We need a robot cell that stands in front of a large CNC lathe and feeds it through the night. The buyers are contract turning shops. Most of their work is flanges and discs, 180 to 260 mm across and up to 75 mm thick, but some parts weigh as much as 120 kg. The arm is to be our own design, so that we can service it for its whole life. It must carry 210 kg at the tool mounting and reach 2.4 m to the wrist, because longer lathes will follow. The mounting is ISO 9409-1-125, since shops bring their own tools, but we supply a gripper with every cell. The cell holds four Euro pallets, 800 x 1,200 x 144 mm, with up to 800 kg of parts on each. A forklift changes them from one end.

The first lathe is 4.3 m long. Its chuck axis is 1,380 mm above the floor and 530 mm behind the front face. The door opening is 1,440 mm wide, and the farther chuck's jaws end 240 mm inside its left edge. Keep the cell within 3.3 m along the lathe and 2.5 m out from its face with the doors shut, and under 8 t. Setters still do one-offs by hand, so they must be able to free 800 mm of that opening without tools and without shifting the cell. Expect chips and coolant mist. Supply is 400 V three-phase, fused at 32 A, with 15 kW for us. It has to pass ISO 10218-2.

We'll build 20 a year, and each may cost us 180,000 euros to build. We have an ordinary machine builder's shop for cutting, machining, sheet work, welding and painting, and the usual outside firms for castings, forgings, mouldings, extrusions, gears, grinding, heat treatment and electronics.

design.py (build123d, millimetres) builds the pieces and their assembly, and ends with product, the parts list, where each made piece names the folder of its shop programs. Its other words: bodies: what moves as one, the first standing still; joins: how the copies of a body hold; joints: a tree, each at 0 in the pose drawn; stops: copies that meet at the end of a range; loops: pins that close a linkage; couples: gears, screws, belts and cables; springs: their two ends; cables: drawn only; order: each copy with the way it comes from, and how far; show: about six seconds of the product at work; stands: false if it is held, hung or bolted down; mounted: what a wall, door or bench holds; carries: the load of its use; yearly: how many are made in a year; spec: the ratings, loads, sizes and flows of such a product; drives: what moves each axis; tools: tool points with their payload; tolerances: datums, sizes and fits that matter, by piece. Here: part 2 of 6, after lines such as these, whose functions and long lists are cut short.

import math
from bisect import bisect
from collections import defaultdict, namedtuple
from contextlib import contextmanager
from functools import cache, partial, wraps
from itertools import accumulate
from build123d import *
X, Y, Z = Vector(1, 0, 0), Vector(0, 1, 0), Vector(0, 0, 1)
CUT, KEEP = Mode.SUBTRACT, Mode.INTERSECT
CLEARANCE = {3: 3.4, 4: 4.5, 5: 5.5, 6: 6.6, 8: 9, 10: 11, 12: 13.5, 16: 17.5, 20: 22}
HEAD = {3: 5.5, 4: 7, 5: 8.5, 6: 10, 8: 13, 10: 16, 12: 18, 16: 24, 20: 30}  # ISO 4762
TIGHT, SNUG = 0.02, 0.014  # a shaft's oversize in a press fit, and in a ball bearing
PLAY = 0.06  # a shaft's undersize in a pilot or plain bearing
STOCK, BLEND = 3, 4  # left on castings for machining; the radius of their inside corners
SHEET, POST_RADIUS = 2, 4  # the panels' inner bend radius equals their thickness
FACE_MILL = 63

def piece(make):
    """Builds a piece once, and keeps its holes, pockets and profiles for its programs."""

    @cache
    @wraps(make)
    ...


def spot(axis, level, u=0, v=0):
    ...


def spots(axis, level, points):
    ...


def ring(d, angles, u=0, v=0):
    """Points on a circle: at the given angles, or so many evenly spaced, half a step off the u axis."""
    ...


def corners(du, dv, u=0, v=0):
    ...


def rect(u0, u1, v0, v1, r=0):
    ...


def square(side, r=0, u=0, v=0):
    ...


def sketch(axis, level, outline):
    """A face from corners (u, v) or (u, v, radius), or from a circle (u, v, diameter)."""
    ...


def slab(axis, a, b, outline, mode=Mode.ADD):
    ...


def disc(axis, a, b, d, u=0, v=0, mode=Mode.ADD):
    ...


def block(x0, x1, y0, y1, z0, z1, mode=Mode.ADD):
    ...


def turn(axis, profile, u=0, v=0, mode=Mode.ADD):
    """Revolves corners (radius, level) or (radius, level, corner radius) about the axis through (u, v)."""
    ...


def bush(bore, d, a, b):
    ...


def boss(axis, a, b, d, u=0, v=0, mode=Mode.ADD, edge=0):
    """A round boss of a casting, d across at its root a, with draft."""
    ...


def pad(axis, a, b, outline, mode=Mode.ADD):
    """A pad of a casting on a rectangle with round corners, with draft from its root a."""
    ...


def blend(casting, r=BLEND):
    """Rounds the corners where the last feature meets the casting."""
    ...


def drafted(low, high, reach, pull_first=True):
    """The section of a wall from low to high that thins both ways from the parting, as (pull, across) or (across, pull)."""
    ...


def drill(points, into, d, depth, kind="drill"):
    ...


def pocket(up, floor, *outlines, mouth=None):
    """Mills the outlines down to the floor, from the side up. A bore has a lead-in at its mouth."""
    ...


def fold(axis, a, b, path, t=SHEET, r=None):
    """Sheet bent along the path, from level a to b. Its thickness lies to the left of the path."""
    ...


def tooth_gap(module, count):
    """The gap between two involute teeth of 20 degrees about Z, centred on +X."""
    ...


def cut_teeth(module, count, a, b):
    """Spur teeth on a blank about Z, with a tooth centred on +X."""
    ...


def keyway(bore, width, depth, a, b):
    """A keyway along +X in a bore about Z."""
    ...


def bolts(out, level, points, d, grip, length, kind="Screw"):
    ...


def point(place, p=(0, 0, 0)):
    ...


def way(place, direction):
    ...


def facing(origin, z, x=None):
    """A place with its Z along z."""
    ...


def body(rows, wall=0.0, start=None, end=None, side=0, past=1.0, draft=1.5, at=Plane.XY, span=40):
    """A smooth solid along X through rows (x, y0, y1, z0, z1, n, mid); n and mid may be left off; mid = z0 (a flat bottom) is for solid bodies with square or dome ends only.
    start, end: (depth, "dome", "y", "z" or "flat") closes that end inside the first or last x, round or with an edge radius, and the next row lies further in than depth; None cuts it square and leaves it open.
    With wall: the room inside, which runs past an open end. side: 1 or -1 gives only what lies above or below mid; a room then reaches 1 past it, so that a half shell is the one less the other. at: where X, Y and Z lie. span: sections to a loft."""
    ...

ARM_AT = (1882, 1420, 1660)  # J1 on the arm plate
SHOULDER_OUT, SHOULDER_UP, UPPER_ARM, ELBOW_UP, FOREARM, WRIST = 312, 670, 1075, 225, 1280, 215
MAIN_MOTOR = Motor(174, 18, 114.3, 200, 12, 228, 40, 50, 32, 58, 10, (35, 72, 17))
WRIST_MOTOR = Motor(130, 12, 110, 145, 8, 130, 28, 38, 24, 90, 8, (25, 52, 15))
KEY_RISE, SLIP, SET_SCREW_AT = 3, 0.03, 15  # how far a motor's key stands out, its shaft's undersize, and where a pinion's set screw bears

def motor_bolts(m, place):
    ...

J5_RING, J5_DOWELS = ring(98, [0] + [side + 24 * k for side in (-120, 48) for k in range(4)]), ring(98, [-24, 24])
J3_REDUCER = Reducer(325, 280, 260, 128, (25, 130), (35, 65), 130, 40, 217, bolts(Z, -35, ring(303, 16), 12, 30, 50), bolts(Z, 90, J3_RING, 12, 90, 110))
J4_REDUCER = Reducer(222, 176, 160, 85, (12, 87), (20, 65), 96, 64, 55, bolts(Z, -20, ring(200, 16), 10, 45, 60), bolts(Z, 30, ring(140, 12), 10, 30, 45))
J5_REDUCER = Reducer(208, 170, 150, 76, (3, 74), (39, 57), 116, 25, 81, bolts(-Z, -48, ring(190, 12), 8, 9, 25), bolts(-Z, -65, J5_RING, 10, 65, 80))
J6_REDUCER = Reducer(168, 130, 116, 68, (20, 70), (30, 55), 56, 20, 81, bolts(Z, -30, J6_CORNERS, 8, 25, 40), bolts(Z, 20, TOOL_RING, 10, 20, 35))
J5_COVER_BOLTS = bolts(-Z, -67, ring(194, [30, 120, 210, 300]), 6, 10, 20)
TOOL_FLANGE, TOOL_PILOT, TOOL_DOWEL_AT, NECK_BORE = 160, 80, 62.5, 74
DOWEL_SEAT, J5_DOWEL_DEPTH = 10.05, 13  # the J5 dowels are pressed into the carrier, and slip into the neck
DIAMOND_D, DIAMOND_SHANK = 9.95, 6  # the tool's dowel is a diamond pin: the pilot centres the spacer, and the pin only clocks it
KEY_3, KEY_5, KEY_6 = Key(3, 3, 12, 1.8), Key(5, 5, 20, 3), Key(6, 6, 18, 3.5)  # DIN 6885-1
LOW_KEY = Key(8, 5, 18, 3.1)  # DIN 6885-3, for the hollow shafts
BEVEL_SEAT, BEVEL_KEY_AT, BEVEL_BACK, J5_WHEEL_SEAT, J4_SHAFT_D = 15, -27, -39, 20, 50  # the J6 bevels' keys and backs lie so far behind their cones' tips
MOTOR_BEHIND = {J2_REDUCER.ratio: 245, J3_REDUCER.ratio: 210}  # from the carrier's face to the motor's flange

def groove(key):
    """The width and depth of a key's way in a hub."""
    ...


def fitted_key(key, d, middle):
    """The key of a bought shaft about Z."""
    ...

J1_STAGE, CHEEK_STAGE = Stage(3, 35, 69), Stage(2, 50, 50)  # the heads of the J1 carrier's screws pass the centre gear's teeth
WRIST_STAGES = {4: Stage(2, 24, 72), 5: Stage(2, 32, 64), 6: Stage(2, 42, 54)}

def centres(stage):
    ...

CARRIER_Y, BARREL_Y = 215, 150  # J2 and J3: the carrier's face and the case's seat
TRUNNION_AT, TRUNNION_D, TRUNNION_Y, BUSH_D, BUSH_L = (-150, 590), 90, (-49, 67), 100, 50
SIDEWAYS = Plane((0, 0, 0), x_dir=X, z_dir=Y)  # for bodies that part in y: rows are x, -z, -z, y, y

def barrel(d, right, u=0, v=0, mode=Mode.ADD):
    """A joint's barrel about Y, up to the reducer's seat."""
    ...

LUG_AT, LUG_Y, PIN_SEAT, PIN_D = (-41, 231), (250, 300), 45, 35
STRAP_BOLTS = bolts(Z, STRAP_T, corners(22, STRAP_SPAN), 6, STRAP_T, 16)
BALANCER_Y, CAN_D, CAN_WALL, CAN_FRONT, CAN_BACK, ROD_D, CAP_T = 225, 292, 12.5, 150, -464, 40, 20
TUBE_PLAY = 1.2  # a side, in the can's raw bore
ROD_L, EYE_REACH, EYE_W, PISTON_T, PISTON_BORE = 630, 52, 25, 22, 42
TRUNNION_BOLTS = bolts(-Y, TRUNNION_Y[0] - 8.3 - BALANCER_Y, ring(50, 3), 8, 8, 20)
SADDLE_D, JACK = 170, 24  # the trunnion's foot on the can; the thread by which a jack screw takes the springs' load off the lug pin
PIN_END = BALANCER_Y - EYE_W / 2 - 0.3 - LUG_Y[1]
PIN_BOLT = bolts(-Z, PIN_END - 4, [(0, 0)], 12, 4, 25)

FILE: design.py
@piece
def make_balancer_head():
    inner = CAN_D / 2 - CAN_WALL - TUBE_PLAY
    with BuildPart() as head:
        turn(Z, [(23, -5), (inner - 1, -5), (inner, -4), (inner, 0), (CAN_D / 2, 0), (CAN_D / 2, 20), (CAN_D / 2 - 6, 26), (23.6, 26), (23, 25.4)])
    return head.part


@piece
def make_balancer_cap():
    inner = CAN_D / 2 - CAN_WALL - TUBE_PLAY
    with BuildPart() as cap:
        turn(Z, [(0, CAP_T), (CAN_D / 2 - 1, CAP_T), (CAN_D / 2, CAP_T - 1), (CAN_D / 2, 0), (inner, 0), (inner, -2), (inner - 1, -3), (0, -3)])
        drill(spots(Z, CAP_T, ring(CAN_D - CAN_WALL, 12)), -Z, CLEARANCE[6], CAP_T)
        drill([Z * CAP_T], -Z, JACK, CAP_T + 3, "tap")
    return cap.part


@piece
def make_trunnion():
    """Z runs from the can's axis toward the turret."""
    root, shoulder, end, r = CAN_D / 2 - 30, BALANCER_Y - TRUNNION_Y[1] - 0.2, BALANCER_Y - TRUNNION_Y[0] + 0.3, TRUNNION_D / 2 - PLAY / 2
    tip = CAN_D / math.sqrt(2)  # of two tangents to the can
    with BuildPart() as trunnion:
        turn(Z, [(0, root), (SADDLE_D / 2, root), (SADDLE_D / 2, shoulder - 10), (60, shoulder), (r, shoulder, 1), (r, end - 1), (r - 1, end), (0, end)])
        for side in (X, -X):
            pocket(side, -side.X * 0.5, [(-tip, 0), (tip, 0), (0, tip, CAN_D / 2)])
        TRUNNION_BOLTS.seen_from(facing((0, 0, 0), -Y)).tap()
    return trunnion.part


@piece
def make_trunnion_washer():
    with BuildPart() as washer:
        disc(Z, 0, 8, BUSH_D + 14)
        drill(spots(Z, 8, ring(50, 3)), -Z, CLEARANCE[8], 8)
    return washer.part


@piece
def make_balancer_rod():
    r, seat = ROD_D / 2 - PLAY / 2, PISTON_BORE / 2 + TIGHT
    with BuildPart() as rod:
        turn(Z, [(0, -8), (27, -8), (28, -7), (28, 0), (seat, 0), (seat, PISTON_T + 6), (r, PISTON_T + 10), (r, ROD_L - 1), (r - 1, ROD_L), (0, ROD_L)])
        drill([Z * ROD_L], -Z, 24, 48, "tap")
    return rod.part


@piece
def make_piston():
    r, bore = CAN_D / 2 - CAN_WALL - TUBE_PLAY, PISTON_BORE / 2
    with BuildPart() as piston:
        turn(Z, [(bore + 1, 0), (r - 1, 0), (r, 1), (r, PISTON_T), (79, PISTON_T), (79, PISTON_T + 6), (bore, PISTON_T + 6), (bore, 1)])
    return piston.part


@piece
def make_spring(s, length):
    """Half turns that rise in turn, with closed and ground ends."""
    r, low, halves = (s.d - s.wire) / 2, s.wire / 2 - 3, 2 * s.coils
    with BuildPart() as spring:
        for k in range(-1, halves + 1):
            a, b = (Vector(r * (-1) ** n, 0, low + (length - 2 * low) * min(max(n, 0), halves) / halves) for n in (k, k + 1))
            ahead = Y * s.hand * (-1) ** k
            axis = (a - b).cross(ahead).normalized()
            revolve(Face(Wire.make_circle(s.wire / 2, Plane(b if k < 0 else a, z_dir=ahead))), Axis((a + b) / 2, -axis if k < 0 else axis), 180 if 0 <= k < halves else 110)
        disc(Z, 0, length, CAN_D, mode=KEEP)
    return spring.part


@piece
def make_rod_end():
    with BuildPart() as eye:
        disc(Y, -10.5, 10.5, 82)
        disc(Y, -EYE_W / 2, EYE_W / 2, 42)
        disc(X, -EYE_REACH, -30, 34)
        drill([X * -EYE_REACH], -X, 24, 42, "stud")
        disc(Y, -20, 20, PIN_D, mode=CUT)
    return eye.part


@piece
def make_lug_pin():
    seat, r, step = PIN_SEAT / 2 + 1.5 * TIGHT, (PIN_D - PLAY) / 2, PIN_END + EYE_W + 0.6
    with BuildPart() as pin:
        turn(Z, [(0, 8), (27, 8), (28, 7), (28, 0), (seat, 0), (seat, step + 3), (seat - 1, step), (r, step), (r, PIN_END + 1), (r - 1, PIN_END), (0, PIN_END)])
        PIN_BOLT.tap()
    return pin.part


# ---------------------------------------------------------------- elbow housing and forearm

J3_PLACE = facing((0, CARRIER_Y, 0), Y)
J3_MOTOR_Y = CARRIER_Y - MOTOR_BEHIND[J3_REDUCER.ratio]
J3_MOTOR_PLACE = facing((0, J3_MOTOR_Y, 0), Y, -X)
GEARBOX_BACK, GEARBOX_FRONT, GEARBOX_SIDE, FLANGE_D, FOREARM_PILOT = 85, 224, 136, 270, 160
FOREARM_END, TUBE_D = 985, 146
WHEEL_W = 20
WHEEL_X = {6: 108, 5: 131, 4: 154}
MOTOR_ANGLE = {4: 225, 5: 135, 6: 45}  # about the forearm's axis, from its left
WRIST_MOTOR_AT = {j: ring(2 * centres(WRIST_STAGES[j]), [a], 0, ELBOW_UP)[0] for j, a in MOTOR_ANGLE.items()}
WRIST_MOTOR_PLACE = {j: facing(spot(X, GEARBOX_BACK, *at), X, -Z if j == 6 else -Y) for j, at in WRIST_MOTOR_AT.items()}
FOREARM_BOLTS = bolts(X, GEARBOX_FRONT + 26, ring(236, 12, 0, ELBOW_UP), 12, 26, 45)
J4_PLACE = facing((FOREARM_END + J4_REDUCER.seat[1], 0, ELBOW_UP), X)
ELBOW_STRAP = facing((160, GEARBOX_SIDE, 232), Y)
JUNCTION_PLACE = Pos(164, J3_MOTOR_Y, -32) * Rot(Y=42) * facing((0, 0, 0), -Y)
JUNCTION_L = 165
JUNCTION_BOLTS = bolts(Z, 10, [(-12, -60), (-12, 60)], 8, 10, 25)
J3_PLUGS = bolts(-Y, 0, ring(204, [180, 270]), 12, 0, 16)  # grease in and out
SUMP_PLUGS = bolts(Y, 105, [(168, 66), (178, 10)], 12, 0, 16)
GEARBOX_PLUGS = bolts(-X, GEARBOX_BACK - 5.5, [(20, 178), (64, 204)], 12, 0, 16)
GEARBOX_ROWS = [(x, -ELBOW_UP - h, h - ELBOW_UP, -h, h, n, 0) for x, h, n in [(70, 140, 8), (100, 140, 7.5), (140, 139, 4.6), (175, 138, 3.1), (205, 134, 2.2), (216, 132, 2)]]


@cache
def elbow_casting():
    with BuildPart() as outside:
        add(body(GEARBOX_ROWS, at=SIDEWAYS))
        slab(Z, 0, 400, drafted(GEARBOX_BACK - 2, 240, 145, False), KEEP)
        turn(X, [(0, 190), (126, 190), (FLANGE_D / 2 + 1, 204), (FLANGE_D / 2 + 1, GEARBOX_FRONT + 2), (0, GEARBOX_FRONT + 8)], 0, ELBOW_UP)
        pad(Y, 60, GEARBOX_SIDE + STOCK, rect(132, 192, 154, 310, 14))
        pad(Y, 0, 146, rect(7, 153, 85, 169, 31))
        pad(Y, 160, 120, rect(72, 138, 104, 154, 20), CUT)
        barrel(340, 0)
        loft([sketch(Y, y, [(60, 100), (60, -130 + s), (112 - s, -112 + s, 30), (200 - s, 0, 60), (212 - s, 130)]) for y, s in ((0, 0), (105, 5))], ruled=True)
        boss(Y, BARREL_Y + 10, 28, J3_REDUCER.body - 5, mode=CUT, edge=12)
    with BuildPart() as core:
        slab(X, 106, 177, square(222, 45, 0, ELBOW_UP))
        turn(X, [(0, 150), (77, 150), (77, 300), (0, 303)], 0, ELBOW_UP)
        slab(Y, 32, 84, [(156, -12, 5), (172, -12, 5), (186, 6, 20), (188, 40, 30), (172, 100, 20), (168, 150), (110, 150), (110, 112, 20), (150, 54, 40)])  # the gears' sump
    return outside.part, core.part


@piece
def make_elbow_housing():
    outside, core = elbow_casting()
    with BuildPart() as housing:
        add(outside)
        add(core, mode=CUT)
        pocket(-Y, J3_MOTOR_Y, *[rect(*r, FACE_MILL / 2) for r in ((-240, 78, 25, 260), (-92, 300, -92, 84), (60, 300, -200, 0), (-280, -112, -220, 100))])
        pocket(-Y, 30, (0, 0, MAIN_MOTOR.pilot), mouth=J3_MOTOR_Y)
        pocket(Y, BARREL_Y, (0, 0, 400))
        pocket(Y, BARREL_Y - 67, (0, 0, J3_REDUCER.body), mouth=BARREL_Y)
        pocket(Y, GEARBOX_SIDE, rect(126, 260, 155, 330, 11))
        pocket(-X, GEARBOX_BACK, *[rect(*r, FACE_MILL / 2) for r in ((-220, 4, 40, 440), (-80, 220, 221, 440))])
        pocket(-X, 108, *[(*at, WRIST_MOTOR.pilot) for at in WRIST_MOTOR_AT.values()], mouth=GEARBOX_BACK)
        pocket(-X, WHEEL_X[5] - 1, (*WRIST_MOTOR_AT[6], 96))  # room for the largest pinion
        pocket(X, GEARBOX_FRONT, (0, ELBOW_UP, 360))
        pocket(X, GEARBOX_FRONT - 10, (0, ELBOW_UP, FOREARM_PILOT), mouth=GEARBOX_FRONT)
        drill([Vector(J6_TAIL, 0, ELBOW_UP)], -X, 31.5, 7, "flat")
        drill([Vector(J6_TAIL, 0, ELBOW_UP)], -X, 32, 7, "bore")
        drill([Vector(J6_TAIL - 7, 0, ELBOW_UP)], -X, 28, 2, "flat")
        J3_REDUCER.case_bolts.moved(J3_PLACE).tap()
        motor_bolts(MAIN_MOTOR, J3_MOTOR_PLACE).tap()
        for place in WRIST_MOTOR_PLACE.values():
            motor_bolts(WRIST_MOTOR, place).tap()
        FOREARM_BOLTS.tap()
        J3_PLUGS.tap(29)
        SUMP_PLUGS.tap(22)
        GEARBOX_PLUGS.tap(28)
        JUNCTION_BOLTS.moved(JUNCTION_PLACE).tap()
        STRAP_BOLTS.moved(ELBOW_STRAP).tap()
    return housing.part


@piece
def make_junction_box():
    with BuildPart() as box:
        slab(Z, 0, JUNCTION_L, rect(-30, 27, -82, 82, 8))
        block(-26, 27, -76, 76, 10, JUNCTION_L - 6, CUT)
        JUNCTION_BOLTS.clear()
        drill([p + Z * (JUNCTION_L - 10) for p in JUNCTION_BOLTS.points], -Z, 18, 6)
        slab(Y, 70, 90, rect(-20, 20, 40, JUNCTION_L - 12, 14), CUT)  # cable entry
    return box.part


@piece
def make_junction_terminals():
    with BuildPart() as terminals:
        block(-26, 14, -10, 40, 42, 150)
    return terminals.part


@piece
def make_junction_lid():
    with BuildPart() as lid:
        slab(X, 27, 31, rect(-80, 80, 4, JUNCTION_L - 2, 24))
        slab(X, 23, 27, rect(-76, 76, 10, JUNCTION_L - 6))
        disc(X, 31, 38, 26, 10, 100)  # cap of the air outlet
        for v in (-55, 55):
            disc(X, 31, 34, 10, v, 85)
    return lid.part


FOREARM_PADS = (600, 780)


@cache
def forearm_casting():
    back, front, r = GEARBOX_FRONT, FOREARM_END, TUBE_D / 2
    with BuildPart() as outside:
        turn(X, [(0, back - 20), (84, back - 20), (84, back + 20), (106, back + 20), (90, back + 60, 100), (r + 2, 370, 400), (r, 600),
                 (r, 895, 90), (92, 935, 10), (109, 944, 8), (111, front + 10), (0, front + 10)])
        slab(Y, -150, 150, drafted(back - 11, front + 3, 112, False), KEEP)
        with BuildPart():
            disc(X, back - 10, back + 40, FLANGE_D)
            slab(Y, -150, 150, drafted(back - 2.5, back + 28.5, 137, False), KEEP)
        for x in FOREARM_PADS:
            pad(Z, 55, r + 6, rect(x - 16, x + 16, -32, 32, 8))
            blend(outside)
    with BuildPart() as core:
        turn(X, [(0, back - 82), (35, back - 80), (35, back + 22, 5), (74, back + 30, 10), (r - 9, 370, 300), (r - 10, 905, 80), (80, 950), (85, 960), (85, front + 80), (0, front + 84)])
    return outside.part, core.part


def forearm_ends():
    """What is turned away at the back, at the front and under the screws' heads, as (radius, x)."""
    back, front, spigot, seat = GEARBOX_FRONT, FOREARM_END, FOREARM_PILOT / 2 - PLAY / 2, J4_REDUCER.body / 2
    return ([(0, back + 8), (40, back + 8), (40, back - 7.4), (40.6, back - 8), (spigot - 1, back - 8), (spigot, back - 7), (spigot, back), (150, back), (150, 0), (0, 0)],
            [(0, front - 24), (seat, front - 24), (seat, front - 0.6), (seat + 0.6, front), (150, front), (150, 1200), (0, 1200)],
            [(104, back + 26), (150, back + 26), (150, back + 40), (104, back + 40)])


@piece
def make_forearm():
    """About its own axis; X as in the elbow's frame."""
    outside, core = forearm_casting()
    axis = Pos(0, 0, ELBOW_UP)
    with BuildPart() as forearm:
        add(outside)
        add(core, mode=CUT)
        for end in forearm_ends():
            turn(X, end, mode=CUT)
        FOREARM_BOLTS.seen_from(axis).clear()
        J4_REDUCER.case_bolts.moved(J4_PLACE).seen_from(axis).tap()
        drill([Vector(x, y, TUBE_D / 2 + 6) for x in FOREARM_PADS for y in (-18, 18)], -Z, 6, 9, "tap")
    return forearm.part


RETRACTOR_PLACE = Pos(sum(FOREARM_PADS) / 2, 0, ELBOW_UP)
PAD_SPAN, PAD_TOP, RETRACTOR_X, RETRACTOR_Y, RETRACTOR_Z = FOREARM_PADS[1] - FOREARM_PADS[0], TUBE_D / 2 + 6, (-350, 170), -84, 32
PAD_BOLTS = bolts(Z, PAD_TOP + 3, [(s * PAD_SPAN / 2, -18) for s in (-1, 1)], 6, 3, 10, "Button screw")
RETRACTOR_BOLTS = bolts(Y, RETRACTOR_Y + 3, corners(PAD_SPAN + 50, 50, 0, RETRACTOR_Z), 6, 3, 12, "Button screw")


@piece
def make_retractor_bracket():
    with BuildPart() as bracket:
        fold(X, -PAD_SPAN / 2 - 40, PAD_SPAN / 2 + 40, [(RETRACTOR_Y + 3, -8), (RETRACTOR_Y + 3, PAD_TOP), (-8, PAD_TOP)], 3)
        PAD_BOLTS.clear()
        RETRACTOR_BOLTS.clear()
    return bracket.part


@piece
def make_retractor():
    """Keeps a loop of the tool's cable drawn back, and pays it out as the wrist turns."""
    a, b = RETRACTOR_X
    with BuildPart() as retractor:
        slab(Y, RETRACTOR_Y - 60, RETRACTOR_Y, rect(a, b, RETRACTOR_Z - 60, RETRACTOR_Z + 60, 50))
        disc(X, a - 20, b + 20, 34, RETRACTOR_Y - 30, RETRACTOR_Z)
        disc(X, a - 20, b + 20, 18, RETRACTOR_Y - 30, RETRACTOR_Z, CUT)
        RETRACTOR_BOLTS.tap()
    return retractor.part


# Each shaft: stock, bore, start, end, ground seats (diameter, from, to), ground bores, keys (key, shaft, place). Its Z is the elbow's X.
Shaft = namedtuple("Shaft", "d bore start end seats bores keys")
J5_END, J6_END, J6_TAIL, J6_NOSE, RACE_PLAY = FOREARM - 40, FOREARM - 20, 106, FOREARM + BEVEL_BACK, 0.008  # needles run on k5
STEADY_AT, STEADY_D, STEADY_L = 676, 22, 20  # a bush in the J5 tube steadies the J6 shaft midway between its needle bearings
SHAFTS = {
    4: Shaft(51, 41, WHEEL_X[4], 1030, [(J4_SHAFT_D + SNUG, WHEEL_X[4], 232), (J4_SHAFT_D + SNUG, 955, 1030)], [(42, WHEEL_X[4], WHEEL_X[4] + 20)], [(LOW_KEY, 50, WHEEL_X[4] + 10), (LOW_KEY, 50, 1000)]),
    5: Shaft(36, 25, WHEEL_X[5], J5_END, [(35 + SNUG, WHEEL_X[5], WHEEL_X[4]), (35 + RACE_PLAY / 2, WHEEL_X[4], 1050), (35 + SNUG, 1050, J5_END)], [(26, WHEEL_X[5], WHEEL_X[5] + 16), (26, J5_END - 16, J5_END)],
             [(LOW_KEY, 35, WHEEL_X[5] + 10), (LOW_KEY, 35, J5_END - 10)]),
    6: Shaft(21, 0, J6_TAIL - 7, J6_END, [(20 + SNUG, J6_TAIL - 7, WHEEL_X[5]), (20 + RACE_PLAY / 2, WHEEL_X[5], J6_NOSE), (20 + SNUG, J6_NOSE, J6_END)], [], [(KEY_6, 20, WHEEL_X[6] + 10), (KEY_6, 20, J6_NOSE + 9)]),
}


def keyseat(key, d, z):
    pocket(X, d / 2 - key.seat, rect(-key.width / 2, key.width / 2, z - key.length / 2, z + key.length / 2, key.width / 2))


@piece
def make_wrist_shaft(joint):
    s = SHAFTS[joint]
    with BuildPart() as shaft:
        disc(Z, s.start, s.end, s.d)
        if s.bore:
            disc(Z, s.start, s.end, s.bore, mode=CUT)
        for d, a, b in s.seats:
            turn(Z, bush(d, s.d + 2, a, b), mode=CUT)
        for d, a, b in s.bores:
            disc(Z, a, b, d, mode=CUT)
        for key in s.keys:
            keyseat(*key)
    return shaft.part


@piece
def make_key(key):
    with BuildPart() as bar:
        slab(X, -key.seat, key.height - key.seat, rect(-key.width / 2, key.width / 2, -key.length / 2, key.length / 2, key.width / 2))
    return bar.part


@piece
def make_spacer_ring(bore, d, length):
    with BuildPart() as spacer:
        turn(Z, [(bore / 2 + 0.4, 0), (d / 2, 0), (d / 2, length), (bore / 2 + 0.4, length), (bore / 2, length - 0.4), (bore / 2, 0.4)])
    return spacer.part


Bevel = namedtuple("Bevel", "module teeth mate face bore key hub length floor set_screw", defaults=[0, 0])
J5_PINION, J5_WHEEL, J6_BEVEL = Bevel(3, 22, 22, 13, 35, LOW_KEY, 48, 59), Bevel(3, 22, 22, 13, J5_WHEEL_SEAT, KEY_6, 40, 44), Bevel(2, 20, 20, 9, BEVEL_SEAT, KEY_5, 25, -BEVEL_BACK)
J6_PINION = J6_BEVEL._replace(bore=20, key=KEY_6, hub=32, floor=J6_END - FOREARM)
CROWN, JAW_PINION = Bevel(2, 30, 15, 10, 20, KEY_6, 34, 36, set_screw=28), Bevel(2, 15, 30, 10, 9, KEY_3, 22, 38)


@piece
def make_bevel(b):
    """Straight teeth on a cone whose tip is the origin, with a tooth centred on +X."""
    reach = b.module * math.hypot(b.teeth, b.mate) / 2
    sin, cos, toe = b.module * b.teeth / 2 / reach, b.module * b.mate / 2 / reach, 1 - b.face / reach
    corner = lambda share, rise: (share * (reach * sin + rise * cos), share * (rise * sin - reach * cos))
    rim = [corner(share, rise * b.module) for share, rise in ((toe, -1.5), (toe, 1), (1, 1), (1, -1.5))]
    gap = Solid.make_loft([Plane(Z * -share * reach / cos, x_dir=(cos, 0, sin), z_dir=(-sin, 0, cos)) * tooth_gap(share * b.module, b.teeth / cos).outer_wire() for share in (toe - 0.03, 1.03)], ruled=True)
    with BuildPart() as bevel:
        turn(Z, [(0, rim[0][1]), *rim, (b.hub / 2, rim[3][1] - 1), (b.hub / 2, -b.length), (0, -b.length)])
        add([gap.rotate(Axis.Z, 360 / b.teeth * (k + 0.5)) for k in range(b.teeth)], mode=CUT)
        disc(Z, -b.length, b.floor, b.bore, mode=CUT)
        keyway(b.bore, *groove(b.key), -b.length, b.floor)
        if b.set_screw:
            drill([Vector(-b.hub / 2, 0, -b.set_screw)], X, 6, (b.hub - b.bore) / 2 + 1, "tap")
    return bevel.part


# ---------------------------------------------------------------- wrist

NECK_LEFT, NECK_RIGHT, NECK_BOSS = 45, -58, 124
NECK_BACK = FOREARM_END + J4_REDUCER.seat[1] - FOREARM
J4_ON_NECK = facing((NECK_BACK, 0, 0), X)
NECK_SHOULDER = bush(122, 200, NECK_BACK + 30, NECK_BACK + 40)  # turned away under the screws' heads
J5_PLACE = facing((0, NECK_LEFT, 0), -Y)
NECK_ROWS = [(x, -h, h, y0, y1, n, 0) for x, h, y0, y1, n in [(-205, 59, -59, 59, 2), (-180, 54, -57, 53, 2.3), (-150, 47, -55, 47, 3), (-110, 46, -54, 46, 3.5), (-60, 46, -54, 46, 4), (-20, 46, -54, 46, 4)]]
NOSE_BEARING, NOSE_SEAT = (-J5_PINION.length - 17, -J5_PINION.length), 72  # a 6207 right behind the bevel pinions
NECK_DOWELS = [point(J5_PLACE, p) for p in J5_DOWELS]
NECK_FITS = [Vector(NECK_BORE / 2, NECK_LEFT - 5, 0), *(p - Y * 5 for p in NECK_DOWELS)]  # the J5 carrier's pilot and dowel holes are cut in one set-up with its seat
NECK_TOLERANCES = {"datums": [[10 - NECK_BOSS / 2, NECK_LEFT, 0]], "features": [{"at": list(p), "size": "H7", "position": 0.02} for p in NECK_FITS]}


@cache
def neck_casting():
    with BuildPart() as outside:
        disc(X, NECK_BACK - 20, NECK_BACK + 50, 180)
        slab(Z, -100, 100, drafted(NECK_BACK - 6, NECK_BACK + 32, 92, False), KEEP)
        add(body(NECK_ROWS, at=SIDEWAYS))
        turn(Y, [(0, NECK_RIGHT - STOCK), (NECK_BOSS / 2 - 2, NECK_RIGHT - STOCK), (NECK_BOSS / 2, 0), (NECK_BOSS / 2 - 1.5, NECK_LEFT + STOCK), (0, NECK_LEFT + STOCK)])
        blend(outside)
    with BuildPart() as core:
        a, b = NOSE_BEARING
        turn(X, [(0, NECK_BACK - 62), (37.5, NECK_BACK - 60), (37.5, a - 6), (33.5, a - 1), (33.5, b + 1), (37.5, b + 6), (37.5, -26), (22, -14), (0, -14)])
        turn(Y, [(0, -24), (34, -24, 6), (34, NECK_LEFT + STOCK), (32, 95), (0, 95)])
    return outside.part, core.part


@piece
def make_neck():
    outside, core = neck_casting()
    hub = J4_REDUCER.carrier_bolts.moved(J4_ON_NECK)
    with BuildPart() as neck:
        add(outside)
        add(core, mode=CUT)
        pocket(-X, NECK_BACK - 4, (0, 0, 260))
        pocket(-X, NECK_BACK, (0, 0, J4_REDUCER.carrier), mouth=NECK_BACK - 4)
        pocket(-X, NECK_BACK + 21, (0, 0, 80), mouth=NECK_BACK)
        pocket(Y, NECK_LEFT, (0, 0, 200))
        pocket(Y, 20, (0, 0, NECK_BORE), mouth=NECK_LEFT)
        pocket(-Y, NECK_RIGHT, (0, 0, 200))
        pocket(-Y, NECK_RIGHT + 14, (0, 0, 47), mouth=NECK_RIGHT)
        pocket(-Y, -20, (0, 0, 44))
        turn(X, NECK_SHOULDER, mode=CUT)
        disc(X, NOSE_BEARING[0] - 6, NOSE_BEARING[1] + 6, NOSE_SEAT, mode=CUT)
        drill(NECK_DOWELS, -Y, DOWEL_SEAT, 12, "ream")
        r = DOWEL_SEAT / 2
        for p in NECK_DOWELS:
            turn(Y, [(0, p.Y - 16), (r - 0.1, p.Y - 14.2), (r - 0.1, p.Y - 12.5), (r, p.Y - 12.5), (r, p.Y), (0, p.Y)], p.X, p.Z, CUT)  # what drill and reamer leave under the dowel
        hub.clear()
        J5_REDUCER.carrier_bolts.moved(J5_PLACE).tap()
    return neck.part


HEAD_FRONT, HEAD_HALF, CHEEK_LEFT, CHEEK_RIGHT, CHEEK_FLOOR = 160, 88, 84, -104, -80
CROSS_X = centres(CHEEK_STAGE)
CROSS_SEATS = [(BEVEL_SEAT + TIGHT, BEVEL_BACK, -15), (20 + SNUG, -78, BEVEL_BACK)]  # diameter, from, to
CROSS_BACK = -100.9  # the face of a cross shaft's gear on its thrust bearing, which has end play to the cover
COVER_NIPPLE, COVER_EYE = (spot(Y, CHEEK_RIGHT - 6, CROSS_X / 2, v) for v in (-44, 44))
J6_PLACE = facing((WRIST, 0, 0), X)
HEAD_TOOLING = spots(Y, CHEEK_LEFT + 6, ring(190, [90, 180, 270]))
GEAR_COVER_BOLTS = bolts(-Y, CHEEK_RIGHT - 6, ring(123, [90, 150, 210, 270]) + ring(123, [45, 90, 270, 315], CROSS_X), 5, 6, 16)


@cache
def head_casting():
    nose = [(HEAD_FRONT + 3, -HEAD_HALF, 5), (HEAD_FRONT + 6, 0), (HEAD_FRONT + 3, HEAD_HALF, 5)]
    with BuildPart() as outside:
        slab(Y, -120, 120, [(68, 0), (70, -13, 10), (127, -HEAD_HALF, 12), *nose, (127, HEAD_HALF, 12), (70, 13, 10)])
        slab(X, 0, 200, drafted(-90, CHEEK_LEFT - 1, 90, False), KEEP)
        with BuildPart():
            slab(Y, 30, 120, [(-110, -130, 110), (HEAD_FRONT, -HEAD_HALF + 2), (HEAD_FRONT, HEAD_HALF - 2), (-110, 130, 110)])
            slab(X, -150, 200, drafted(52.5, CHEEK_LEFT + 2, 115, False), KEEP)
        turn(X, [(0, -150), (150, -150), (150, 20, 100), (104, 135, 100), (103, 180), (0, 180)], mode=KEEP)
        with BuildPart():
            slab(Y, -120, -40, [(-70, -70, 70), (HEAD_FRONT + 3, -70, 30), (HEAD_FRONT + 5, 0), (HEAD_FRONT + 3, 70, 30), (-70, 70, 70)])
            slab(X, -150, 200, drafted(CHEEK_RIGHT - 2, -64, 72, False), KEEP)
    with BuildPart() as core:
        turn(X, [(0, 86), (20, 86, 6), (22, 102, 3), (38, 104, 6), (40, 126, 4), (52, 128, 6), (52, HEAD_FRONT + 60), (0, HEAD_FRONT + 63)])
        turn(Y, [(0, CHEEK_RIGHT - 52), (17, CHEEK_RIGHT - 50), (17, -10), (0, -10)], CROSS_X + 2)
    return outside.part, core.part

@piece
def make_head():
    outside, core = head_casting()
    with BuildPart() as head:
        add(outside)
        add(core, mode=CUT)
        pocket(X, HEAD_FRONT, square(320))
        pocket(X, HEAD_FRONT - 17, (0, 0, J6_REDUCER.body), mouth=HEAD_FRONT)
        pocket(X, CROSS_X, (0, 0, 48))
        pocket(Y, CHEEK_LEFT, rect(-200, 260, -200, 200))
        pocket(Y, NECK_LEFT - 2, (0, 0, J5_REDUCER.body), mouth=CHEEK_LEFT)
        pocket(-Y, CHEEK_RIGHT, rect(-160, 260, -160, 160))
        pocket(-Y, CHEEK_FLOOR, rect(-55, CROSS_X + 55, -55, 55, 55))
        pocket(-Y, -60, (0, 0, 47), mouth=CHEEK_FLOOR)
        pocket(-Y, NECK_RIGHT + 14, (CROSS_X, 0, 47), mouth=CHEEK_FLOOR)
        pocket(-Y, -8, (CROSS_X, 0, 44))
        J5_REDUCER.case_bolts.moved(J5_PLACE).tap()
        J6_REDUCER.case_bolts.moved(J6_PLACE).tap()
        GEAR_COVER_BOLTS.tap()
        drill(HEAD_TOOLING, -Y, 10, 42)
    return head.part


@piece
def make_cross_shaft():
    """A spur gear of J6 on its shaft; the tip of its bevel's cone is the origin."""
    tip, ((seat, step, end), (d, shoulder, _)) = CHEEK_STAGE.module * (CHEEK_STAGE.wheel + 2) / 2, CROSS_SEATS
    with BuildPart() as shaft:
        turn(Z, [(0, end), (seat / 2 - 0.6, end), (seat / 2, end - 0.6), (seat / 2, step), (d / 2 - 0.6, step), (d / 2, step - 0.6), (d / 2, shoulder), (13, shoulder), (13, -83), (tip, -83), (tip, CROSS_BACK),
                 (10, CROSS_BACK), (10, CHEEK_RIGHT + 0.5), (0, CHEEK_RIGHT + 0.5)])  # a thrust bearing between gear and cover takes the bevel's push
        keyseat(KEY_5, BEVEL_SEAT, BEVEL_KEY_AT)
        cut_teeth(CHEEK_STAGE.module, CHEEK_STAGE.wheel, CROSS_BACK, -83)
    return shaft.part


@piece
def make_gear_cover():
    with BuildPart() as cover:
        slab(Y, CHEEK_RIGHT - 6, CHEEK_RIGHT, [(-69, -69, 69), (HEAD_FRONT, -69, 30), (HEAD_FRONT, 69, 30), (-69, 69, 69)])
        GEAR_COVER_BOLTS.clear()
        drill([COVER_NIPPLE], Y, 6, 6, "tap")
        drill([COVER_EYE], Y, 8, 6, "tap")
    return cover.part


@piece
def make_wrist_cover():
    """In the J5 reducer's frame."""
    seat, r = -J5_REDUCER.seat[1], J5_REDUCER.body / 2
    with BuildPart() as cover:
        turn(Z, [(0, -93), (91, -93, 7), (91, seat - 10), (103, seat - 10), (104, seat - 9), (104, seat), (r + 0.6, seat), (r, seat - 0.6), (r, -80), (r - 6, -86), (0, -86)])
        J5_COVER_BOLTS.clear()
        drill([Z * -93], Z, 6, 7, "tap")
    return cover.part


@piece
def make_screw_plug(d):
    collar = 0.6 * d + 1.3
    with BuildPart() as plug:
        turn(Z, [(0, 0), (collar, 0), (collar, 2.5), (collar - 0.5, 3), (0, 3)])
        drill([Vector()], -Z, d, 12, "stud")
        slab(Z, -3, 3, ring(0.575 * d, 6), CUT)
    return plug.part


@piece
def make_cable_eye():
    with BuildPart() as eye:
        disc(Z, 0, 6, 20)
        with Locations(Plane.YZ), Locations((0, 18)):
            Torus(14, 4)
        drill([Vector()], -Z, 8, 10, "stud")
    return eye.part


@piece
def make_grease_nipple():
    with BuildPart() as nipple:
        slab(Z, 0, 3, ring(8, 6))
        turn(Z, [(0, 3), (2.4, 3), (2.4, 6), (3.2, 7.5), (2, 9.5), (0, 9.5)])
        drill([Vector()], -Z, 6, 5.5, "stud")
    return nipple.part


# ---------------------------------------------------------------- gripper (X out of the flange, jaws toward -Z)

SPACER_L, BOX_END, BOX_HALF, BOX_LOW, BOX_FLOOR, BOX_TOP, BACK_T, END_T = 160, 502, 98, -68, -48, 74, 30, 10
CROSS_AT, ARM_REACH, ARM_W, CROSS_T, SCREW_Z, SLIDE_W, SLIDE_AT, TONGUE_W, GIB_T, CAP_L = 418, 224, 80, 62, -26, 44, 185, 26, 15, 18
SLIDE_X, SLIDE_TOE, SLIDE_TOP, TOE_TOP, LAP_Z, NUT_L = (150, 220), 100, -7, -50, -90, 45  # the slide embraces the gib from its toe to its outer end
JAW_STROKE, JAW_LEAD, FINGER_W, FINGER_END = (-69, ARM_REACH - SLIDE_X[1]), 5, 88, -232
HUB_D, SLOT_START, DRIVE_PILOT, BACK_PILOT = 80, 62, 64, 60
CROSS_PLACE = Pos(CROSS_AT, 0, BOX_LOW) * Rot(Z=45)
QUARTERS = [Rot(Z=90 * k) for k in range(4)]
SPACER_BOLTS = bolts(X, SPACER_L + BACK_T, ring(82, 8, 0, 0), 8, BACK_T, 50)
BACK_BOLTS = bolts(-Z, BOX_LOW, [(SPACER_L + BACK_T / 2, y) for y in (-80, -58, 58, 80)], 10, 20, 45)
TIE_AT, TIE_D = [(-80, 58), (80, 58)], 20
TIE_BOLTS = bolts(-X, SPACER_L, TIE_AT, 6, BACK_T, 45)
END_BOLTS = bolts(X, BOX_END, TIE_AT + [(-70, -58), (70, -58)], 6, END_T, 20, "Button screw")
HOOD_BOLTS = [bolts(Y * s, s * (BOX_HALF + SHEET), [(x, -58) for x in (211, 298, 385, 472)], 5, SHEET, 12, "Button screw") for s in (-1, 1)]
DRIVE_BOLTS = bolts(Z, BOX_FLOOR + 10, corners(76, 124, CROSS_AT), 8, 10, 25)
CROSS_BOLTS = bolts(-Z, -CROSS_T, ring(122, 4), 10, CROSS_T, 80)
GIB_BOLTS = bolts(-Z, -CROSS_T - GIB_T, [(x, y) for x in (95, 143, 191) for y in (-31, 31)], 8, GIB_T, 35)
END_CAP_BOLTS = bolts(X, ARM_REACH + CAP_L, corners(62, 36, 0, SCREW_Z - 4), 6, CAP_L, 30, "Button screw")
LAP_Y, LAP_GROOVE = 3, 10  # the lap's face, and the groove in it that takes the finger's lip
FINGER_BOLTS = bolts(Y, TONGUE_W / 2, [(SLIDE_AT - 22, -108), (SLIDE_AT + 22, -108)], 10, TONGUE_W / 2 - LAP_Y, 25, "Button screw")
PLUG_AT = (-74, 16)
PLUG_BOLTS = bolts(-X, SPACER_L - 6, [(PLUG_AT[0], PLUG_AT[1] + v) for v in (-44, 26)], 4, 6, 16)


@piece
def make_spacer():
    """Z is the flange's axis."""
    pilot, spigot, bore = TOOL_PILOT / 2 - PLAY / 2, BACK_PILOT / 2 - PLAY / 2, 26
    with BuildPart() as spacer:
        turn(Z, [(bore, -6), (pilot - 1, -6), (pilot, -5), (pilot, 0), (79, 0), (80, 1), (80, 19), (79, 20), (50, 20), (50, SPACER_L), (spigot, SPACER_L), (spigot, SPACER_L + 4),
                 (spigot - 1, SPACER_L + 5), (bore, SPACER_L + 5)])
        J6_REDUCER.carrier_bolts.clear()
        drill([spot(Z, 0, TOOL_DOWEL_AT)], Z, DIAMOND_SHANK, 20, "ream")
        SPACER_BOLTS.seen_from(facing((0, 0, 0), X)).tap()
    return spacer.part


@piece
def make_gripper_base():
    with BuildPart() as base:
        block(SPACER_L, BOX_END - END_T, -BOX_HALF, BOX_HALF, BOX_LOW, BOX_FLOOR)
        pocket(Z, BOX_LOW - 0.5, (CROSS_AT, 0, DRIVE_PILOT), mouth=BOX_FLOOR)
        BACK_BOLTS.clear()
        DRIVE_BOLTS.tap(20)
        CROSS_BOLTS.moved(CROSS_PLACE).tap(20)
        END_BOLTS._replace(points=END_BOLTS.points[2:]).tap()
        for row in HOOD_BOLTS:
            row.tap()
    return base.part


@piece
def make_gripper_back():
    with BuildPart() as back:
        slab(X, SPACER_L, SPACER_L + BACK_T, [(-BOX_HALF, BOX_FLOOR), (BOX_HALF, BOX_FLOOR), (BOX_HALF, BOX_TOP, 4), (-BOX_HALF, BOX_TOP, 4)])
        pocket(-X, SPACER_L + BACK_T + 0.5, (0, 0, BACK_PILOT), mouth=SPACER_L)
        drill([spot(X, SPACER_L, *PLUG_AT)], X, 20, BACK_T)
        SPACER_BOLTS.clear()
        TIE_BOLTS.clear()
        BACK_BOLTS.tap()
        PLUG_BOLTS.tap()
    return back.part


GROMMET_AT = (-30, -36)  # a spare cable hole


@piece
def make_gripper_end():
    with BuildPart() as end:
        slab(X, BOX_END - END_T, BOX_END, [(-BOX_HALF, BOX_LOW), (BOX_HALF, BOX_LOW), (BOX_HALF, BOX_TOP, 4), (-BOX_HALF, BOX_TOP, 4)])
        END_BOLTS.clear()
        disc(X, BOX_END - END_T, BOX_END, 20, *GROMMET_AT, CUT)
    return end.part


@piece
def make_grommet(hole, wall, bore):
    """For a hole in a wall that lies below z = 0."""
    r = hole / 2
    with BuildPart() as grommet:
        turn(Z, [(bore / 2, -wall - 1.5), (r, -wall - 1.5), (r + 1, -wall), (r, -wall), (r, 0), (r + 2.5, 0), (r + 2.5, 2, 1), (r - 2, 2), (r - 2, 0.5), (bore / 2, 0.5)])
    return grommet.part


@piece
def make_tie_bar():
    length = BOX_END - END_T - SPACER_L - BACK_T
    with BuildPart() as bar:
        disc(Z, 0, length, TIE_D)
        drill([Vector()], Z, 6, 18, "tap")
        drill([Z * length], -Z, 6, 18, "tap")
    return bar.part


@piece
def make_hood():
    side, top = BOX_HALF + SHEET, BOX_TOP + SHEET
    with BuildPart() as hood:
        fold(X, SPACER_L + 12, BOX_END, [(side, BOX_LOW), (side, top), (-side, top), (-side, BOX_LOW)])
        for row in HOOD_BOLTS:
            row.clear()
    return hood.part


def turned(place, outline):
    return [(*tuple(point(place, p[:2]))[:2], *p[2:]) for p in outline]


@piece
def make_cross():
    half, slot = ARM_W / 2, SLIDE_W / 2
    arm = [(half, -half, 50), (ARM_REACH, -half), (ARM_REACH, half)]
    with BuildPart() as cross:
        slab(Z, -CROSS_T, 0, [p for q in QUARTERS for p in turned(q, arm)])
        pocket(Z, TOE_TOP + 5, (0, 0, HUB_D))
        CROSS_BOLTS.clear()
        for q in QUARTERS[:2]:
            pocket(-Z, TOE_TOP + 1, turned(q, rect(-SLOT_START - 20, SLOT_START + 20, -slot, slot, 9)))
        for q in QUARTERS:
            pocket(-Z, SLIDE_TOP + 1, turned(q, rect(SLOT_START, ARM_REACH + 20, -slot, slot, 9)))
            drill([point(q, (SLOT_START, 0, SCREW_Z))], way(q, -X), 16, 24, "ream")
            GIB_BOLTS.moved(q).tap()
            END_CAP_BOLTS.moved(q).tap()
    return cross.part


@piece
def make_gib():
    """One plate under all four arms."""
    half, slot, stop = ARM_W / 2, TONGUE_W / 2 + 0.5, SLIDE_TOE + JAW_STROKE[0]
    with BuildPart() as gib:
        slab(Z, -CROSS_T - GIB_T, -CROSS_T, [p for q in QUARTERS for p in turned(q, [(half, -half, 50), (ARM_REACH, -half), (ARM_REACH, -slot), (stop, -slot), (stop, slot), (ARM_REACH, slot), (ARM_REACH, half)])])
        drill([p - Z * GIB_T for p in CROSS_BOLTS.points], Z, HEAD[10] + 2, GIB_T)
        for q in QUARTERS:
            GIB_BOLTS.moved(q).clear()
    return gib.part


@piece
def make_end_cap():
    with BuildPart() as cap:
        slab(X, ARM_REACH, ARM_REACH + CAP_L, rect(-ARM_W / 2, ARM_W / 2, -CROSS_T - GIB_T, 0, 4))
        pocket(-X, ARM_REACH + 12, (0, SCREW_Z, 37), mouth=ARM_REACH)
        pocket(-X, ARM_REACH + 13, (0, SCREW_Z, 28))
        END_CAP_BOLTS.clear()
    return cap.part


@piece
def make_jaw_slide():
    (a, b), half, finger = SLIDE_X, SLIDE_W / 2 - PLAY / 2, SLIDE_AT - FINGER_W / 2
    with BuildPart() as slide:
        slab(Y, -half, half, rect(SLIDE_TOE, b, -126, SLIDE_TOP))
        pocket(Y, -half - 0.5, rect(SLIDE_TOE - 30, a, TOE_TOP, 30, 11), [(SLIDE_TOE - 30, -154, 11), (finger + 16, -154, 11), (finger, LAP_Z, 11), (SLIDE_TOE - 30, LAP_Z, 11)])
        for side in (Y, -Y):
            pocket(side, side.Y * TONGUE_W / 2, rect(SLIDE_TOE - 20, b + 20, -CROSS_T - GIB_T - PLAY, -CROSS_T, 6.5))
        pocket(Y, LAP_Y, rect(SLIDE_TOE - 30, b + 30, -160, LAP_Z))
        pocket(Y, -0.5, rect(SLIDE_TOE + 20, b + 20, LAP_Z - LAP_GROOVE, LAP_Z, LAP_GROOVE / 2))
        pocket(-Y, -TONGUE_W / 2, rect(SLIDE_TOE - 30, b + 30, -160, LAP_Z))
        pocket(X, b - NUT_L, (0, SCREW_Z, 28), mouth=b)
        drill([Vector(b - NUT_L, 0, SCREW_Z)], -X, 18, b - a - NUT_L)
        FINGER_BOLTS.tap(TONGUE_W / 2 + LAP_Y)
    return slide.part


@piece
def make_finger():
    a, b, half = SLIDE_AT - FINGER_W / 2, SLIDE_AT + FINGER_W / 2, TONGUE_W / 2
    with BuildPart() as finger:
        slab(Y, -half, half, [(a, LAP_Z), (b, LAP_Z), (b, FINGER_END, 3), (a + 6, FINGER_END), (a + 6, FINGER_END + 30, 7), (a, FINGER_END + 34)])  # the step takes a flange
        pocket(-Y, 0, rect(a - 30, b + 30, -126.5, -60))
        pocket(-Y, LAP_Y, rect(a - 30, b + 30, -126.5, LAP_Z - LAP_GROOVE + PLAY))
        FINGER_BOLTS.clear()
    return finger.part


@piece
def make_jaw_screw():
    with BuildPart() as screw:
        nose, journal, shoulder = JAW_PINION.bore / 2 + TIGHT / 2, 6 - SNUG / 2, SLOT_START + 9
        turn(Z, [(0, 22), (nose, 22), (nose, JAW_PINION.length), (journal, JAW_PINION.length), (journal, shoulder), (8, shoulder), (8, ARM_REACH), (6 + RACE_PLAY / 2, ARM_REACH), (6 + RACE_PLAY / 2, ARM_REACH + 12), (0, ARM_REACH + 12)])
        fitted_key(KEY_3, JAW_PINION.bore, 31)
    return screw.part


@piece
def make_gripper_drive():
    with BuildPart() as drive:
        slab(Z, BOX_FLOOR, BOX_FLOOR + 10, rect(CROSS_AT - 48, CROSS_AT + 48, -72, 72, 6))
        slab(Z, BOX_FLOOR, 50, square(96, 6, CROSS_AT))
        disc(Z, BOX_FLOOR - 5, BOX_FLOOR, DRIVE_PILOT - PLAY, CROSS_AT)
        disc(X, 330, CROSS_AT, 80, 0, 4)
        slab(X, 205, 332, square(80, 10, 0, 4))
        disc(Z, BOX_FLOOR - 5, BOX_FLOOR + 50, 20 + PLAY, CROSS_AT, 0, CUT)
        DRIVE_BOLTS.clear()
    return drive.part


@piece
def make_gripper_drive_shaft():
    with BuildPart() as shaft:
        disc(Z, SCREW_Z + 12, BOX_FLOOR - BOX_LOW + 49, CROWN.bore - SLIP)
        disc(Z, SCREW_Z + CROWN.length, BOX_FLOOR - BOX_LOW - 5 - PLAY, 26)  # its shoulder takes the crown gear's thrust
        fitted_key(KEY_6, CROWN.bore, SCREW_Z + 24)
    return shaft.part


@piece
def make_tool_plug():
    y, z = PLUG_AT
    with BuildPart() as plug:
        slab(X, SPACER_L - 6, SPACER_L, rect(y - 21, y + 21, z - 50, z + 32, 4))
        slab(X, 95, SPACER_L - 6, rect(y - 19, y + 19, z - 38, z + 20, 6))
        slab(Y, y - 22, y + 21, [(105, z - 10, 6), (105, z + 30, 10), (68, z + 76, 14), (32, z + 80, 12), (32, z + 25, 14)])
        PLUG_BOLTS.clear()
    return plug.part


# ---------------------------------------------------------------- profile rails (bought; along X, seat at z = 0)

Rail = namedtuple("Rail", "width height top block_w block_l holes screw pitch")
RAIL_25, RAIL_35 = Rail(23, 22, 40, 48, 78, 35, 6, 160), Rail(34, 29, 55, 70, 100, 50, 8, 80)
STOP_L = 30


def rail_bolts(r, length):
    count = int(length - 40) // r.pitch + 1
    grip = r.height - r.screw - 3
    return bolts(Z, grip, [((k - (count - 1) / 2) * r.pitch, 0) for k in range(count)], r.screw, grip, 25 if r is RAIL_25 else 30)


def carriage_bolts(r, grip):
    return bolts(Z, r.top + grip, corners(r.holes, r.holes), r.screw, grip, (grip + 10) // 2 * 2)


def rail_section(r, gap=0):
    w, waist = r.width / 2 + gap, 0.36 * r.width + gap
    half = [(w, -gap), (w, 0.35 * r.height + gap), (waist, 0.45 * r.height + gap), (waist, 0.6 * r.height - gap), (w, 0.7 * r.height - gap), (w, r.height + gap)]
    return half + [(-u, v) for u, v in half[::-1]]


@piece
def make_rail(r, length):
    with BuildPart() as rail:
        slab(X, -length / 2, length / 2, rail_section(r))
        rail_bolts(r, length).clear()
        rail_bolts(r, length).sink(r.screw + 3)
    return rail.part


@piece
def make_carriage(r):
    with BuildPart() as carriage:
        block(-r.block_l / 2, r.block_l / 2, -r.block_w / 2, r.block_w / 2, r.height / 4, r.top)
        slab(X, -r.block_l, r.block_l, rail_section(r, PLAY), CUT)
        carriage_bolts(r, 0).tap()
    return carriage.part


STOP_BOLT = bolts(Z, 20, [(0, 0)], 8, 20, 35)


@piece
def make_end_stop():
    with BuildPart() as stop:
        slab(Z, 0, 34, rect(-STOP_L / 2, STOP_L / 2, -20, 20, 3))
        STOP_BOLT.clear()
        STOP_BOLT.sink(14)
    return stop.part


# ---------------------------------------------------------------- pallet rack and lift

FLOOR = 50  # top of the base plate and of the platform
RACK_X, RACK_Y, RACK_DEPTH, RACK_CLEAR, COLUMN, WEB_T = 2200, 1110, 800, 1220, 120, 70
SOLE_T, HEADER_H, PLATE_T, SKIM = 20, 79, 50, 1  # the headers, and the seats of rails, foot and screw brackets, are machined by SKIM
PLATE_LOW = ARM_AT[2] + SKIM - PLATE_T
HEADER_Z = PLATE_LOW - HEADER_H
LEVELS = [290 + 330 * k for k in range(4)]
RACK_FRONT, COLUMN_Y = RACK_X - RACK_DEPTH / 2, (RACK_CLEAR + COLUMN) / 2
PORTALS = [Pos(RACK_X, RACK_Y) * Rot(Z=a) * Pos((COLUMN - RACK_DEPTH) / 2, 0) for a in (0, 180)]
SOLE_HOLES = [(105, -64), (105, 90), (0, 92)]
HEADER_BOLTS = bolts(Z, PLATE_LOW + PLATE_T, [(0, y) for y in (-670, -510, 510, 670)], 16, PLATE_T, 75)
PLATE_BOLTS = [b._replace(points=[p for p in b.points if abs(p.Y - ARM_AT[1]) > 320 or p.X > 2450]) for b in (HEADER_BOLTS.moved(p) for p in PORTALS)]
LIFT_RANGE, LIFT_X, BEAM_LOW, BEAM_TOP, BACK_PLATE_T, LIFT_MID, BLOCKS_APART = (-990, 35), 1390, 1080, 1180, 20, 1280, 330
LIFT_RAIL_TOP = LIFT_MID + BLOCKS_APART / 2 + RAIL_35.block_l / 2 + LIFT_RANGE[1]
LIFT_RAIL_L = LIFT_RAIL_TOP - FLOOR - SOLE_T
RAIL_X, CHEEK_T, BACK_PLATE_H = RACK_FRONT + SKIM, 20, 440
BACK_X = RAIL_X - RAIL_35.top  # the back plates' face on the carriages
SCREW_X, SCREW_Y, LIFT_LEAD = 1830, 785, 10
SIDES = [Pos(0, RACK_Y, LIFT_MID) * Rot(X=a) for a in (0, 180)]  # near and far; -Y is outward
NUT_BLOCK_BOLTS = bolts(-X, BACK_X - BACK_PLATE_T, corners(56, 32, -SCREW_Y), 12, BACK_PLATE_T, 45)
NUT_BOLTS = bolts(Z, 46, ring(78, 4), 8, 16, 30)
BRACKET_BOLTS = bolts(Z, ARM_AT[2] + 18, corners(214, 70), 12, 18, 45)
BRACKET_TOP, COUPLING_SCREW_Z = 1790, 1755
TAIL_BEARING_BOLTS = bolts(Z, FLOOR + 12, [(-50, 0), (50, 0)], 10, 12, 30)
SCREWS_AT = [Pos(SCREW_X, RACK_Y + s * SCREW_Y) for s in (-1, 1)]
FORK_L, FORK_Y, FORK_STROKE, FORK_AXLE, FORK_WHEEL, FORK_PINION, PINION_Z = 740, 264, 810, -42, 114, 69, -10
PINION_X = math.sqrt(((FORK_WHEEL + FORK_PINION) / 2) ** 2 - (PINION_Z - FORK_AXLE) ** 2)  # two pinions a fork, so that one is under the rack at either end of the stroke
FORK_FRAME = Pos(LIFT_X, RACK_Y, BEAM_TOP)
BEAMS_X = (1060, 1630)
BUFFERS_AT = [(BEAMS_X[1], RACK_Y + s * 500) for s in (-1, 1)]
FORK_BOLTS = bolts(Z, 15, [(x - LIFT_X, y) for x in BEAMS_X for y in (-76, 76)], 10, 15, 25)
FORK_MOTOR_BOLTS = bolts(Z, -68, corners(80, 172), 8, 12, 20)
LEDGE_W, LEDGE_T = 80, 8
LEDGE_BOLTS = bolts(Z, LEDGE_T, [(s * (RACK_DEPTH - COLUMN) / 2, 48) for s in (-1, 1)], 12, LEDGE_T, 25)
PALLET_GAP, LOCATOR_H = (72.5, 300), 15  # between a pallet's bottom boards
SENSOR_UP, BARRIER_AT = 60, (RACK_FRONT - 7, RACK_Y)  # a sensor looks at each pallet; a beam between lift and rack finds one that overhangs
EARTH_BOLT = bolts(Z, FLOOR + 2, [(1760, 120)], 8, 2, 16)


def lift_rail(y):
    return facing((RAIL_X, y, LIFT_RAIL_TOP - LIFT_RAIL_L / 2), -X, Z)


def lift_stop(y):
    return facing((RACK_FRONT, y, LIFT_RAIL_TOP + STOP_L / 2), -X, Z)


def sole_bolts(portal, side):
    return bolts(Z, FLOOR + SOLE_T, [(u, side * (COLUMN_Y - v)) for u, v in SOLE_HOLES], 16, SOLE_T, 50).moved(portal)


@piece
def make_column(front):
    """A front one has a seat for the rail, with a datum edge. A rear one has its outer edges bevelled, to lead the pallets in."""
    own, half = Pos(RACK_FRONT + COLUMN / 2, 0), COLUMN / 2
    bevelled = [(-half, 25 - half), (45 - half, -half), (half, -half), (half, half), (45 - half, half), (-half, half - 25)]
    with BuildPart() as column:
        slab(Z, FLOOR + SOLE_T, HEADER_Z, square(COLUMN) if front else bevelled)
        if front:
            pocket(-X, SKIM - COLUMN / 2, rect(-RAIL_35.width / 2, RAIL_35.width / 2 + 6, FLOOR - 30, HEADER_Z + 50, 11))
            rail_bolts(RAIL_35, LIFT_RAIL_L).moved(lift_rail(0)).seen_from(own).tap()
        for side in (-1, 1):
            drill([Vector(0, side * COLUMN / 2, z - 48) for z in LEVELS], Y * -side, 12, 20, "tap")
    return column.part


@piece
def make_sole():
    with BuildPart() as sole:
        slab(Z, -SOLE_T / 2, SOLE_T / 2, [(-COLUMN / 2, -COLUMN / 2 - 4, 6), (70, -COLUMN / 2 - 4, 6), (80, -92, 6), (135, -92, 6), (135, 120, 6), (-COLUMN / 2, 120, 6)])
        drill(spots(Z, SOLE_T / 2, SOLE_HOLES), -Z, CLEARANCE[16], SOLE_T)
    return sole.part


@piece
def make_header():
    reach = COLUMN_Y + COLUMN / 2
    with BuildPart() as header:
        block(-COLUMN / 2, COLUMN / 2, -reach, reach, HEADER_Z, HEADER_Z + HEADER_H)
        HEADER_BOLTS.tap()
        for y in (-COLUMN_Y, COLUMN_Y):
            STOP_BOLT.moved(lift_stop(y)).seen_from(Pos(RACK_FRONT + COLUMN / 2, 0)).tap()
    return header.part


@piece
def make_rack_web():
    """Between a side's two columns: it takes the arm's overturning moment to the base."""
    reach = RACK_DEPTH / 2 - COLUMN
    with BuildPart() as web:
        slab(Y, -WEB_T / 2, WEB_T / 2, [(-reach, 200), (100 - reach, 200, 20), (130 - reach, FLOOR + 10), (reach - 130, FLOOR + 10), (reach - 100, 200, 20), (reach, 200), (reach, HEADER_Z), (-reach, HEADER_Z)])
        drill([Vector(0, WEB_T / 2, z + SENSOR_UP) for z in LEVELS], -Y, 12, 15, "tap")
    return web.part


@piece
def make_ledge():
    with BuildPart() as ledge:
        slab(X, -RACK_DEPTH / 2, RACK_DEPTH / 2, [(0, 0), (LEDGE_W, 0), (LEDGE_W, LEDGE_T), (LEDGE_T, LEDGE_T), (LEDGE_T, LEDGE_W), (0, LEDGE_W)])
        LEDGE_BOLTS.clear()
    return ledge.part


@piece
def make_locator():
    """Stands on a ledge between two of the pallet's boards, and centres the pallet as it is set down."""
    a, b = PALLET_GAP[0] + 2, PALLET_GAP[1] - 2
    with BuildPart() as locator:
        slab(Z, 50, 70, [(a, 0), (a + 18, -LOCATOR_H, 3), (b - 18, -LOCATOR_H, 3), (b, 0)])
    return locator.part


@piece
def make_sensor():
    with BuildPart() as sensor:
        disc(Z, 0, 22, 13)
        drill([Vector()], -Z, 12, 12, "stud")
    return sensor.part
